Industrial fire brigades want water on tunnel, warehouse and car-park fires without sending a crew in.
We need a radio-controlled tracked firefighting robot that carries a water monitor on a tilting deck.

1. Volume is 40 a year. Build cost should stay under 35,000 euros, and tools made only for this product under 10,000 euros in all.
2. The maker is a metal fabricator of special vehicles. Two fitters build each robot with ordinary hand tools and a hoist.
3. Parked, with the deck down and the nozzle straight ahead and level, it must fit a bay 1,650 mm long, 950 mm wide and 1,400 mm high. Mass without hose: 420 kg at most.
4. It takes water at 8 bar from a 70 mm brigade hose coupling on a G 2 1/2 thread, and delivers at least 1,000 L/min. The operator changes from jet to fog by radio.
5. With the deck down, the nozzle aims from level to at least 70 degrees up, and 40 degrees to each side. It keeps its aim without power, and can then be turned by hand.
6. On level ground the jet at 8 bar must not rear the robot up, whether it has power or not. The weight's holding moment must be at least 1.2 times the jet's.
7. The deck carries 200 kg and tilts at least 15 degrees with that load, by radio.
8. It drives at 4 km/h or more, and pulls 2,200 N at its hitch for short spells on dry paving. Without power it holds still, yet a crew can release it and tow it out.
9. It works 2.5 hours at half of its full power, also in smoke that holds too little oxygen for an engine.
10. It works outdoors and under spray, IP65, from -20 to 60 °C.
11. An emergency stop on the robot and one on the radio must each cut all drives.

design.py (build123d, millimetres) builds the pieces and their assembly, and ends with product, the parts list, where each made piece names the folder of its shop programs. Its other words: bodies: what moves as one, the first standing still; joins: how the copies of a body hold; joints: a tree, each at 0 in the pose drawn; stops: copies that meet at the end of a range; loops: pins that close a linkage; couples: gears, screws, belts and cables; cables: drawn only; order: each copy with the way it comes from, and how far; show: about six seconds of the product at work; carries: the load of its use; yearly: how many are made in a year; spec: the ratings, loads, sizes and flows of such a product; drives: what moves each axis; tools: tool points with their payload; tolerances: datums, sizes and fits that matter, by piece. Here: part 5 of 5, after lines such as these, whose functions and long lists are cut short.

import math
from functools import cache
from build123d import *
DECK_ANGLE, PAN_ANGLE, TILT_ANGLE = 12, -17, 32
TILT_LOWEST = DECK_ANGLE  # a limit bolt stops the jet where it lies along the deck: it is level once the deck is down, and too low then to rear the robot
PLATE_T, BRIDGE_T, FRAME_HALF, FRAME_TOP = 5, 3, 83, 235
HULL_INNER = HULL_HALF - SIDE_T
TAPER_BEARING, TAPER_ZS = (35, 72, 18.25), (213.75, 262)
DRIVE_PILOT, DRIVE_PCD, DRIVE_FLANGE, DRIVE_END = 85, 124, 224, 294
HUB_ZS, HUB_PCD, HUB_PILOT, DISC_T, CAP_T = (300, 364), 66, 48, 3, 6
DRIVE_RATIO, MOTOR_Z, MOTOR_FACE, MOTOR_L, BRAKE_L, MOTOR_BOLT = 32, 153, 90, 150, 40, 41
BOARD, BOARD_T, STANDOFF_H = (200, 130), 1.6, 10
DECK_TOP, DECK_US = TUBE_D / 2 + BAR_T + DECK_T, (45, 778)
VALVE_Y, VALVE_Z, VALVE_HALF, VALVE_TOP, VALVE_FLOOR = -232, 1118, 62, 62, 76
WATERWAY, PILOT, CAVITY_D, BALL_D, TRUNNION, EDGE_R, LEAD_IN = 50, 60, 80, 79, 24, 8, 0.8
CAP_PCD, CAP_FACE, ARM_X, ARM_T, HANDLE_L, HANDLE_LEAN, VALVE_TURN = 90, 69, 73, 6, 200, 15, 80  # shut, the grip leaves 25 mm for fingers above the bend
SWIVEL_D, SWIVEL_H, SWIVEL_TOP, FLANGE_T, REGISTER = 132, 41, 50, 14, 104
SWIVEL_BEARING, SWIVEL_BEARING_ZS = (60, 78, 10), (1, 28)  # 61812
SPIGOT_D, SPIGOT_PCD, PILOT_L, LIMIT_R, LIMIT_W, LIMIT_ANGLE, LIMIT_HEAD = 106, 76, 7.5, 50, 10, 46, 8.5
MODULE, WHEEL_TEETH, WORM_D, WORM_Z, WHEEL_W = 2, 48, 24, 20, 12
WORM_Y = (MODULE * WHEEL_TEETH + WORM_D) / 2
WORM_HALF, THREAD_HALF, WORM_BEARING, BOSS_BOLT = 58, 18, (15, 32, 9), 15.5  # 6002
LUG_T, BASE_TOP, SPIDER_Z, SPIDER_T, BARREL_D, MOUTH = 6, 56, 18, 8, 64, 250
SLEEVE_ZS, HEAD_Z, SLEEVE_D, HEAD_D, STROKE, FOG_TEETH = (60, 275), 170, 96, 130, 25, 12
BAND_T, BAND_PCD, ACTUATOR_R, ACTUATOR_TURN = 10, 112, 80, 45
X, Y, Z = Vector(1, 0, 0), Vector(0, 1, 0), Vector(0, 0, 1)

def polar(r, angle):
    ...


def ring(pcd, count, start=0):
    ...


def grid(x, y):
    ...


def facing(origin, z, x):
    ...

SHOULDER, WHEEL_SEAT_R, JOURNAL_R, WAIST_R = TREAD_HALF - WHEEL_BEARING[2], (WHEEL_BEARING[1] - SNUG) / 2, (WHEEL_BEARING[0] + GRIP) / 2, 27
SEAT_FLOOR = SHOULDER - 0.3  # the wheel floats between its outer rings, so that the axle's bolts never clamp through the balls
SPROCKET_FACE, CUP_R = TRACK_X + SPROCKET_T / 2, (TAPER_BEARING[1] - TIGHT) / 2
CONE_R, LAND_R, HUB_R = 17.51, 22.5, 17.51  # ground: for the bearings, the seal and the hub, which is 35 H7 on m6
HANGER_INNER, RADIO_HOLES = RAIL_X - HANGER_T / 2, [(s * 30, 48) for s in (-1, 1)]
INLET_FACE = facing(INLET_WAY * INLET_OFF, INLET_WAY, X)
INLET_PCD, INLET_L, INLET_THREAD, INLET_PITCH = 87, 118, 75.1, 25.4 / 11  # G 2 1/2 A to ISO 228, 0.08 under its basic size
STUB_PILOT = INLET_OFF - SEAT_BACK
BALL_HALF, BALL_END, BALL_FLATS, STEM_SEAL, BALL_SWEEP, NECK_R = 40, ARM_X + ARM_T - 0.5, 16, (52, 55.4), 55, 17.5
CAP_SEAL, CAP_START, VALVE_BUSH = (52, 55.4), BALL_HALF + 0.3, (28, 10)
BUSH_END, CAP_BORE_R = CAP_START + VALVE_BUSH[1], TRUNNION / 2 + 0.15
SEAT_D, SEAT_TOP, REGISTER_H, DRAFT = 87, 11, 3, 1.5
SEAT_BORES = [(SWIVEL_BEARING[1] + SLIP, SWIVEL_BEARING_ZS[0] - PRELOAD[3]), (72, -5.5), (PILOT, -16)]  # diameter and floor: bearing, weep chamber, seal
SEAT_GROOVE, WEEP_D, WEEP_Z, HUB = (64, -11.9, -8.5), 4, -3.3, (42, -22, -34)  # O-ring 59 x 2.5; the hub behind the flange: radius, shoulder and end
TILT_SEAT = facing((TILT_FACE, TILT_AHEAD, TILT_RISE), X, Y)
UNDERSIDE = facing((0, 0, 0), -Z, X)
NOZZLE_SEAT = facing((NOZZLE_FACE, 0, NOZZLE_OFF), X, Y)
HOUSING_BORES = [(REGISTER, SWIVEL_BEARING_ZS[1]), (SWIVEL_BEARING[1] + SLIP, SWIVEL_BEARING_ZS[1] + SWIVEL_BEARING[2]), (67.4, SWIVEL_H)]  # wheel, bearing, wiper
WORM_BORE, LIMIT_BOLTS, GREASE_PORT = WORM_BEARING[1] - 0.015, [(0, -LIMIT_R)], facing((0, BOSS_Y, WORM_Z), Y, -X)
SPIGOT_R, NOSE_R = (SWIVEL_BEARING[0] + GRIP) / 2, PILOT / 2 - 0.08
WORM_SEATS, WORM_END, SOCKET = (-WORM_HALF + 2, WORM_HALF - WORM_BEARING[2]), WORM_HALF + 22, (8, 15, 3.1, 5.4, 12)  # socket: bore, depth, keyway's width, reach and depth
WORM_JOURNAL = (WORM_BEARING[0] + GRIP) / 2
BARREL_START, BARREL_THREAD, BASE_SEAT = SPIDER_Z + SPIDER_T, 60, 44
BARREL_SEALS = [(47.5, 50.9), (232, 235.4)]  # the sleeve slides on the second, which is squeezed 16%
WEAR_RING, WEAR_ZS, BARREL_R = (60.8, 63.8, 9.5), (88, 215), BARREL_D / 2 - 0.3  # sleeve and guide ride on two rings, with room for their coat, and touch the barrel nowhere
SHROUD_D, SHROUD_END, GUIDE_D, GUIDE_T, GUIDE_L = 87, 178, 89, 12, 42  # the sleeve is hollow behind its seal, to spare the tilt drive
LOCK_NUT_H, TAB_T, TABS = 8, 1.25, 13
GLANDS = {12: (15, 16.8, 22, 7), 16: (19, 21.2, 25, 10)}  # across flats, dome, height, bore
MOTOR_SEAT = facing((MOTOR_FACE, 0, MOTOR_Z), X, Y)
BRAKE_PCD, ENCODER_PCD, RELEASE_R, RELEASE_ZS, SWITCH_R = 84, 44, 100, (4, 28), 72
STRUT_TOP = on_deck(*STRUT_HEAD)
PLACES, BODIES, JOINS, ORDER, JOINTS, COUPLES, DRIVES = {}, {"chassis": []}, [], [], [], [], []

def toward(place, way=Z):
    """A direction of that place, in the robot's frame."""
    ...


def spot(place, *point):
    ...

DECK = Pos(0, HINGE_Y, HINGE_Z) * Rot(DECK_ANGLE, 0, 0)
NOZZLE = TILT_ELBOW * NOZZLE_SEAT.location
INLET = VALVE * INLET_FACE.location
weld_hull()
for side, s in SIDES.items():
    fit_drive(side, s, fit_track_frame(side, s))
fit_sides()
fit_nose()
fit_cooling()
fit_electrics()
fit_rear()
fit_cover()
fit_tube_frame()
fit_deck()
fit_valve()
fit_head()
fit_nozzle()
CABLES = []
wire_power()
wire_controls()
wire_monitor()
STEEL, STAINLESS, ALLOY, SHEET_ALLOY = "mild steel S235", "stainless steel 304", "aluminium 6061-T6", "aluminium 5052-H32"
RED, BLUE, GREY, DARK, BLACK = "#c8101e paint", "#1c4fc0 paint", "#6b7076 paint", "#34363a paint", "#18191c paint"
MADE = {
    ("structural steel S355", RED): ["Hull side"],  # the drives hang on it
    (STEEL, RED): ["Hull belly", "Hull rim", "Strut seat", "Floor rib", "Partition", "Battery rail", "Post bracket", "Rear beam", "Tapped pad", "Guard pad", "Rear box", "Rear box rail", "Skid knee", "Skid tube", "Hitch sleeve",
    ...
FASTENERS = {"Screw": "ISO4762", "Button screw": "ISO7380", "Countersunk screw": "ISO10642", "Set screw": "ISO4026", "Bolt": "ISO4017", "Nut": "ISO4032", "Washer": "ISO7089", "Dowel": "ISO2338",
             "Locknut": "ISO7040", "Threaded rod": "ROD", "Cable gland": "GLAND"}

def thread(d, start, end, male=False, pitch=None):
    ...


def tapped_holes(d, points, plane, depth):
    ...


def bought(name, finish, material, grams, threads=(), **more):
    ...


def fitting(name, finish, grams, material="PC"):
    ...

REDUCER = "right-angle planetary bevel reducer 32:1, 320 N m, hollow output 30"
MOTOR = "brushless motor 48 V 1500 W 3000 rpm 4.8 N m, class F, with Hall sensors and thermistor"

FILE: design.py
BRAKE = "spring-applied disc brake 24 V 20 W 10 N m, with hand release and its monitoring switch, one break contact 5 A"
STRUT_UNIT = "self-locking linear actuator 24 V 140 W 10000 N, stroke 110, with limit switches and potentiometer, IP67"
SWIVEL_MOTOR = "DC gear motor 24 V 40 W 190 rpm 1.6 N m with geared multi-turn absolute encoder (16 turns) and suppression capacitors, IP67"
PATTERN_UNIT = "self-locking linear actuator 24 V 12 W 400 N, stroke 25, with potentiometer, IP67"
COUPLING = "brigade hose coupling 70 mm with 2 1/2 inch BSP female thread and gasket"
BOUGHT = {
    "Track": bought("rubber track 180 x 60 x 45 with steel cords and core bars", "black rubber", "rubber NR", 19000),
    "Wheel bearing inner ring": bought("ball bearing 6204-2RS/C3, 20 x 47 x 14, stainless", "steel", "stainless steel 420", 35),
    "Wheel bearing outer ring": bought("ball bearing 6204-2RS/C3, 20 x 47 x 14, stainless", "steel", "stainless steel 420", 70),
    "Worm bearing inner ring": bought("ball bearing 6002-2RS/C3, 15 x 32 x 9, stainless", "steel", "stainless steel 420", 10),
    "Worm bearing outer ring": bought("ball bearing 6002-2RS/C3, 15 x 32 x 9, stainless", "steel", "stainless steel 420", 20),
    "Taper bearing inner ring": bought("taper roller bearing 30207, 35 x 72 x 18.25", "steel", "bearing steel 100Cr6", 190),
    "Taper bearing outer ring": bought("taper roller bearing 30207, 35 x 72 x 18.25", "steel", "bearing steel 100Cr6", 130),
    "Swivel bearing inner ring": bought("ball bearing 61812-2RS/C3, 60 x 78 x 10, stainless", "steel", "stainless steel 420", 40),
    "Swivel bearing outer ring": bought("ball bearing 61812-2RS/C3, 60 x 78 x 10, stainless", "steel", "stainless steel 420", 65),
    "Shaft seal": bought("double-lip shaft seal 45 x 72 x 8", "black rubber", "rubber NBR", 35),
    "Wheel seal": bought("double-lip shaft seal 27 x 47 x 7", "black rubber", "rubber NBR", 14),
    "Worm seal": bought("double-lip shaft seal 10 x 22 x 7", "black rubber", "rubber NBR", 4),
    "Bearing spring": bought("wave spring washer 71 x 77.5 x 0.8, 3.5 high, 300 N at 2", "stainless steel", "stainless spring steel 301", 5, flexible=True),
    "Seat spring": bought("wave spring washer 51 x 59 x 0.6, 7 high, 100 N at 4", "stainless steel", "stainless spring steel 301", 3, flexible=True),
    "Grease nipple": bought("grease nipple DIN 71412 A M6 x 1", "stainless steel", STAINLESS, 3, [thread(6, (0, 0, 0), (0, 0, -5.5), True)]),
    "Lock nut": bought("bearing nut KM7, M35 x 1.5", "steel", "steel C45", 55, [thread(35, (0, 0, 0), (0, 0, LOCK_NUT_H), pitch=1.5)]),
    "Tab washer": bought("tab washer MB7, 35 x 57 x 1.25", "steel", "steel DC01", 10),
    "Hub key": bought("parallel key DIN 6885 A 10 x 8 x 50", "steel", "steel C45", 30),
    "Reducer key": bought("parallel key DIN 6885 A 8 x 7 x 70", "steel", "steel C45", 30),
    "Wheel key": bought("parallel key DIN 6885 A 5 x 5 x 15", "steel", STAINLESS, 3),
    "Circlip": bought("two-turn spiral circlip without lugs, for a 60 shaft with a groove 57 x 2.15, 67.2 outside", "steel", "stainless spring steel 301", 15, flexible=True),
    "Wear ring": bought("split guide ring of filled PTFE tape, 9.5 x 1.5, for a 64 bore", "#8a7350 plastic", "PTFE", 8, flexible=True),
    "Clevis pin": bought("clevis pin 12 x 41 with groove", "zinc steel", "steel C45", 40),
    "Pin clip": {"bought": "DIN6799 10", "finish": "stainless steel"},
    "Heavy washer M8": bought("heavy washer DIN 7349 M8", "stainless steel", STAINLESS, 9),
    "Wide washer M8": bought("wide washer ISO 7093 M8", "stainless steel", STAINLESS, 6),
    "Bolt cap": bought("protective cap for hexagon heads, 18 across flats", "#c6dc28 plastic", "HDPE", 3),
    **{f"Thin nut M{d}": {"bought": f"ISO4035 M{d}x1.5", "finish": "stainless steel"} for d in GLANDS},
    "Bonded seal M8": bought("bonded sealing washer 8.7 x 14 x 1", "stainless steel", STAINLESS, 1),
    "Bonded seal M10": bought("bonded sealing washer 10.7 x 16 x 1.5", "stainless steel", STAINLESS, 1),
    "Bonded seal M22": bought("bonded sealing washer 22.7 x 30 x 2", "stainless steel", STAINLESS, 4),
    "Cover spacer": bought("spacer washer 6.4 x 14 x 2", "stainless steel", STAINLESS, 2),
    "Drain valve": bought("automatic drain valve M10 x 1, shuts above 0.3 bar", "stainless steel", STAINLESS, 24, [thread(10, (0, 0, 0), (0, 0, -11), True, 1)]),
    "Standoff": bought("hexagon standoff M3 x 10, male and female", "brass", "brass C360", 2, [thread(3, (0, 0, 0), (0, 0, -5), True), thread(3, (0, 0, STANDOFF_H), (0, 0, 3))]),
    "Reducer case": bought(REDUCER, GREY, "aluminium A356", 6500, tapped_holes(8, grid(MOTOR_BOLT, MOTOR_BOLT), MOTOR_SEAT, 18) + tapped_holes(8, ring(DRIVE_PCD, 6, 30), Plane.XY.offset(HULL_INNER), 18)),
    "Reducer output": bought(REDUCER, "steel", "alloy steel 42CrMo4", 900),
    "Reducer input": bought(REDUCER, "steel", "alloy steel 42CrMo4", 240),
    "Drive motor stator": bought(MOTOR, BLACK, "steel", 4600, tapped_holes(5, ring(BRAKE_PCD, 3, 30), Plane.XY.offset(MOTOR_L), 13)),
    "Drive motor rotor": bought(MOTOR, "steel", "steel", 2300),
    "Brake magnet": bought(BRAKE, "zinc steel", "steel", 1400, tapped_holes(3, ring(ENCODER_PCD, 2), Plane.XY.offset(BRAKE_L), 10)),
    "Brake disc": bought(BRAKE, "steel", "steel", 150),
    "Drive encoder": bought("magnetic incremental encoder 5 V, 1024 lines", "black plastic", "PA6-GF30", 60),
    "Deck actuator case": bought(STRUT_UNIT, "aluminium", ALLOY, 3900),
    "Deck actuator rod": bought(STRUT_UNIT, "stainless steel", STAINLESS, 600),
    "Swivel motor case": bought(SWIVEL_MOTOR, BLACK, ALLOY, 500),
    "Swivel motor shaft": bought(SWIVEL_MOTOR, "steel", STAINLESS, 20),
    "Pattern actuator case": bought(PATTERN_UNIT, BLACK, ALLOY, 380, tapped_holes(5, [(0, s * 11) for s in (-1, 1)], facing((0, 0, LUG_T), -Z, X), 10)),
    "Pattern actuator rod": bought(PATTERN_UNIT, "stainless steel", STAINLESS, 55, [thread(8, (0, 0, HEAD_Z - BAND_T), (0, 0, HEAD_Z + 10), True)]),
    "Battery": bought("lithium iron phosphate battery 51.2 V 100 Ah with protection board, thermistor, RS-485 port and two handles", "#2b2f36 plastic", "ABS", 48000),
    "Motor driver": bought("two-channel brushless motor driver 48 V 2 x 80 A, 40 W loss, with precharge", "aluminium", ALLOY, 1500),
    "Converter": bought("DC-DC converter 48 V to 24 V 20 A, cooled through its base plate", "aluminium", ALLOY, 900),
    "Inclinometer": bought("two-axis inclinometer 24 V 0.5 W, 30 degrees each way, RS-485", "black plastic", "PA6-GF30", 70),
    "Pressure sensor": bought("pressure sensor 16 bar, 5 V 0.05 W, M10 x 1 with seal and moulded lead, IP67", "stainless steel", STAINLESS, 40, [thread(10, (0, 0, 0), (0, 0, -9), True, 1)]),
    "Contactor": bought("two-pole contactor 48 V 150 A with mirror contact, coil 24 V 4 W", "black plastic", "PA6-GF30", 520),
    "Safety relay": bought("two-channel safety relay 24 V 2.5 W with cross-short detection and feedback loop, two outputs 6 A", "#e8c020 plastic", "PC", 190),
    "Fan": bought("circulating fan 92 x 25, 24 V 3 W, on ball bearings, for air to 105 C", "black plastic", "PBT-GF30", 110),
    "Main fuse": bought("fuse 150 A 58 V in holder", "black plastic", "PA6-GF30", 90),
    "Branch fuses": bought("two-way fuse block 58 V with fuses of 15 A and 30 A", "black plastic", "PA6-GF30", 80),
    "Panel nut": bought("panel nut M22 x 1.5", "brass", "brass C360", 14, [thread(22, (0, 0, 0), (0, 0, 6), pitch=1.5)]),
    "Stop button": fitting("emergency stop button, mushroom 40, two break contacts 24 V 6 A, IP67", "#e8280f plastic", 70),
    "Stop collar": bought("yellow ring 60 for an emergency stop, with gasket", "#f2b010 plastic", "ASA", 6),
    "Lead socket": bought("panel socket with its keyed plug, eight poles, 10 A, IP68", "black plastic", "PA6-GF30", 40, [thread(22, (0, 0, 0), (0, 0, -16), True, 1.5)]),
    "Battery isolator": fitting("battery isolator switch 48 V 200 A, IP67", "#6e1020 plastic", 260),
    "Flasher": fitting("blue LED flasher lamp 24 V 6 W, IP67", "#2434e8 plastic", 240),
    "Antenna": fitting("telemetry antenna 868 MHz with radio modem 5 V", "black plastic", 90, "ASA"),
    "Charging socket": fitting("charging socket 58 V 25 A with cap and moulded lead, IP67", "black plastic", 60, "PA6-GF30"),
    "Key switch": fitting("key switch 24 V 5 A with moulded lead, IP67", "black plastic", 60, "PA6-GF30"),
    "Charge gauge": fitting("charge gauge 24 V 0.5 W that reads the battery over RS-485, with moulded lead, IP67", "#9a9da0 plastic", 25),
    "Vent plug": bought("membrane vent plug M12 x 1.5", "white plastic", "PA6", 6, [thread(12, (0, 0, 0), (0, 0, -10), True, 1.5)]),
    "Sounder": fitting("warning sounder 24 V 1 W, IP67", "black plastic", 45, "ASA"),
    "Star knob": fitting("twist-lock Bowden control with star knob 50, sealed", "#5a1018 plastic", 110, "PA6-GF30"),
    "Light bar": bought("light bar with six LED lamps, 24 V 18 W, IP67", "#2a2c2c paint", ALLOY, 900),
    "Work lamp": bought("work lamp with four LED lamps, 24 V 12 W, IP67", BLACK, ALLOY, 380, tapped_holes(10, [(0, 0)], UNDERSIDE, 21)),
    "Radio receiver": bought("radio remote receiver 433 MHz 24 V 2 W with two monitored stop contacts, IP67", "#3c4046 plastic", "ASA", 380, tapped_holes(4, RADIO_HOLES, facing((0, 0, 0), -Z, -X), 10)),
    "Hose coupling": bought(COUPLING, "brass", "brass CW617N", 1700, [thread(INLET_THREAD, (0, 0, -20), (0, 0, 0), pitch=INLET_PITCH)]),
    "Hose tail": bought(COUPLING, BLACK, ALLOY, 420),
}
PIECES = {name: {"folder": name.lower().replace(" ", "_"), "material": material, "finish": finish} for (material, finish), names in MADE.items() for name in names} | BOUGHT
for name in PLACES:
    kind, _, size = name.partition(",")[0].rpartition(" ")
    if kind == "O-ring":
        PIECES[name] = {"bought": f"ORING {size}x2.5", "material": "rubber EPDM"}
    elif kind in FASTENERS and name not in BOUGHT:
        PIECES[name] = {"bought": f"{FASTENERS[kind]} {size}", "finish": "black plastic" if kind == "Cable gland" else "stainless steel"}
PIECES["Tension bar"]["threads"] = [thread(12, (0, 0, s * FRAME_HALF), (0, 0, s * (FRAME_HALF - 24))) for s in (-1, 1)]
PIECES["Nozzle barrel"]["threads"] = [thread(BARREL_THREAD, (0, 0, BARREL_START), (0, 0, BASE_SEAT - 3), True, 1.5)]
PIECES["Nozzle base"]["threads"] = [thread(BARREL_THREAD, (0, 0, BASE_SEAT), (0, 0, BARREL_START), pitch=1.5)]


def fitted(at, size, ra=1.6, **more):
    return {"at": list(at), "size": size, "ra": ra, **more}


def placed(at, band):
    return {"at": list(at), "place": band}


def drawing(*features, datums=()):
    return {"general": "ISO 2768-mK", **({"datums": [list(p) for p in datums]} if datums else {}), "features": list(features)}


def swivel_seat_fits(plane):
    """The register, the bearing's seat and the seal's bore and groove, all cut in one set-up."""
    on = lambda d, z: plane.from_local_coords((0, d / 2, z))
    return [fitted(on(REGISTER - 0.06, REGISTER_H / 2), "js7"), fitted(on(SEAT_BORES[0][0], SEAT_TOP / 2), "JS7"), fitted(on(PILOT, SEAT_BORES[2][1] + 2), "H8"), fitted(on(SEAT_GROOVE[0], sum(SEAT_GROOVE[1:]) / 2), "H9")]


def pilot_seat_fit(plane):
    return fitted(plane.from_local_coords((0, PILOT / 2, -PILOT_L / 2)), "H8")


def pilot_fits(z, way=1):
    """The land and the groove's floor of a pilot that ends at z, and runs that way from there."""
    return [fitted((PILOT / 2 - 0.04, 0, z + way * 6.6), "h8"), fitted((PILOT / 2 - 2, 0, z + way * 4), "h9")]


TOLERANCES = {
    "Drive housing": drawing(*(fitted((CUP_R, 0, z + 8), "JS7") for z in TAPER_ZS)),
    "Drive shaft": drawing(fitted((-HUB_R, 0, sum(HUB_ZS) / 2), "js5", 0.8), fitted((-CONE_R, 0, TAPER_ZS[1]), "js5", 0.8), fitted((-LAND_R, 0, DRIVE_END - 6), "h9", 0.4)),
    "Sprocket hub": drawing(fitted((-17.5, 0, sum(HUB_ZS) / 2), "H7")),
    **{wheel: drawing(*(fitted((WHEEL_SEAT_R, 0, s * (SHOULDER + 6)), "JS7") for s in (-1, 1)), placed((22, 0, SEAT_FLOOR), 0.1), datums=[(22, 0, -SEAT_FLOOR)]) for wheel in ("Road roller", "Idler")},
    "Wheel axle": drawing(*(fitted((JOURNAL_R, 0, s * (SHOULDER + 6)), "js6", 0.8) for s in (-1, 1)), placed((11, 0, SHOULDER), 0.1), datums=[(11, 0, -SHOULDER)]),
    "Valve body": drawing(fitted((CAP_SEAL[0], 0, CAVITY_D / 2), "H8"), fitted(INLET_FACE.from_local_coords((0, PILOT / 2, -STUB_PILOT)), "H8")),
    "Valve cap": drawing(fitted((CAVITY_D / 2 - 0.04, 0, VALVE_HALF - 3), "h8"), fitted((CAVITY_D / 2 - 2, 0, sum(CAP_SEAL) / 2), "h9"), fitted((VALVE_BUSH[0] / 2, 0, BUSH_END - 4), "H8"),
                         fitted((CAP_BORE_R, 0, sum(STEM_SEAL) / 2), "H8", 0.8)),
    "Valve ball": drawing(*(fitted((r, 0, s * z), size, 0.8) for s in (-1, 1) for r, z, size in ((TRUNNION / 2 - 0.03, BUSH_END - 4, "h8"), (TRUNNION / 2 - 2, sum(STEM_SEAL) / 2, "h9")))),
    "Inlet stub": drawing(*pilot_fits(-STUB_PILOT)),
    "Waterway bend": drawing(*swivel_seat_fits(Plane.XY)),
    "Pan elbow": drawing(*swivel_seat_fits(TILT_SEAT), pilot_seat_fit(UNDERSIDE)),
    "Tilt elbow": drawing(pilot_seat_fit(UNDERSIDE), pilot_seat_fit(NOZZLE_SEAT)),
    "Swivel housing": drawing(fitted((HOUSING_BORES[1][0] / 2, 0, SWIVEL_BEARING_ZS[1] + 5), "JS7"), fitted((WORM_HALF - 5, WORM_Y + WORM_BORE / 2, WORM_Z), "JS6"), fitted((0, -REGISTER / 2, 2), "H8")),
    "Swivel spigot": drawing(fitted((-SPIGOT_R, 0, WORM_Z), "js6", 0.8), fitted((NOSE_R, 0, sum(SEAT_GROOVE[1:]) / 2), "h8", 0.4), *pilot_fits(SWIVEL_TOP + PILOT_L, -1)),
    "Worm": drawing(*(fitted((-WORM_JOURNAL, 0, z + WORM_BEARING[2] / 2), "js6", 0.8) for z in WORM_SEATS)),
    "Nozzle base": drawing(*pilot_fits(-PILOT_L), fitted((31, 0, BASE_SEAT + 5), "H8")),
    "Nozzle barrel": drawing(*(fitted((WEAR_RING[0] / 2, 0, z + 5), "h8") for z in WEAR_ZS), fitted((29.9, 0, sum(BARREL_SEALS[1]) / 2), "h9"), fitted((BARREL_R, 0, HEAD_Z), "h9"), fitted((29, 0, sum(BARREL_SEALS[0]) / 2), "h9")),
    "Nozzle sleeve": drawing(fitted((BARREL_D / 2, 0, WEAR_ZS[1]), "H8", 0.8), fitted((GUIDE_D / 2, 0, SLEEVE_ZS[0] + GUIDE_T / 2), "H7", position=0.1), datums=[(*polar(BAND_PCD / 2, 45), HEAD_Z), (BARREL_D / 2, 0, WEAR_ZS[1])]),
    "Sleeve guide": drawing(fitted((BARREL_D / 2, 0, GUIDE_L / 2), "H8", 0.8), fitted((GUIDE_D / 2 + 0.04, 0, GUIDE_T / 2), "js7")),
}

product = {
    "name": "Tracked firefighting robot",
    "yearly": 40,
    "pieces": PIECES,
    "bodies": BODIES,
    "joins": JOINS,
    "joints": JOINTS,
    "stops": [{"joint": "valve", "at": 0, "between": ["Handle arm-1", "Handle gate-1"]}, {"joint": "valve", "at": -VALVE_TURN, "between": ["Handle arm-1", "Dowel 8x32-1"]},
              {"joint": "deck", "at": -DECK_ANGLE, "between": ["Deck rest-1", "Side rail-1"]},
              {"joint": "tilt", "at": TILT_LOWEST - TILT_ANGLE, "between": ["Swivel spigot-1", "Screw M5x8, thread lock-1"]}],
    "loops": [{"between": ["strut rod", "deck"], "at": [0, *STRUT_TOP], "axis": [1, 0, 0]}],
    "couples": COUPLES,
    "drives": DRIVES,
    "tools": [{"on": "Nozzle sleeve-1", "at": spot(NOZZLE, 0, 0, SLEEVE_ZS[1]), "payload_kg": 0}, {"on": "Deck plate-1", "at": spot(DECK, 0, sum(DECK_US) / 2, DECK_TOP), "payload_kg": 200}],
    "cables": CABLES,
    "order": ORDER,
    "show": [
        {"move": {"left track": -360, "right track": -360}, "seconds": 1.6},
        {"move": {"pan": 40, "tilt": TILT_LOWEST - TILT_ANGLE, "deck lift": -40}, "seconds": 1.2},
        {"move": {"pattern": STROKE, "deck lift": 30}, "seconds": 1},
        {"move": {"pan": -25, "tilt": 25}, "seconds": 1.4},
        {"move": {"valve": -VALVE_TURN, "pattern": 0}, "seconds": 0.8},
    ],
    "tolerances": TOLERANCES,
    "carries": [{"on": ["Deck plate-1"], "newtons": 2000}],
    "spec": {
        "grams": 392000,
        "size": [1300, 820, None],
        "volts": 48, "watts": 3400, "ip": 65,
        "run_hours": 2.5,  # at half of its power
        "use": "vehicle, outdoor, wet", "celsius": [-20, 60],
        "mates": [["Inlet stub-1", "G2 1/2"]],
        "flows": [{"of": "water", "bar": 8, "in": spot(INLET, 0, 0, INLET_L + 60), "out": spot(NOZZLE, 18, 0, MOUTH - 30), "open": {"valve": 0}, "shut": {"valve": -VALVE_TURN}}],
        # The weight holds the robot on its rear rollers with about 1,320 N m at least; the lowest jet, of 800 N, pulls with 830 at most, whatever the deck's angle.
        "loads": [{"on": "Nozzle barrel-1", "newtons": 800, "way": toward(NOZZLE, -Z)}, {"on": "Hitch sleeve-1", "newtons": 2200, "way": [0, -1, 0]}, {"in": "Valve body-1", "bar": 8}],
    },
}
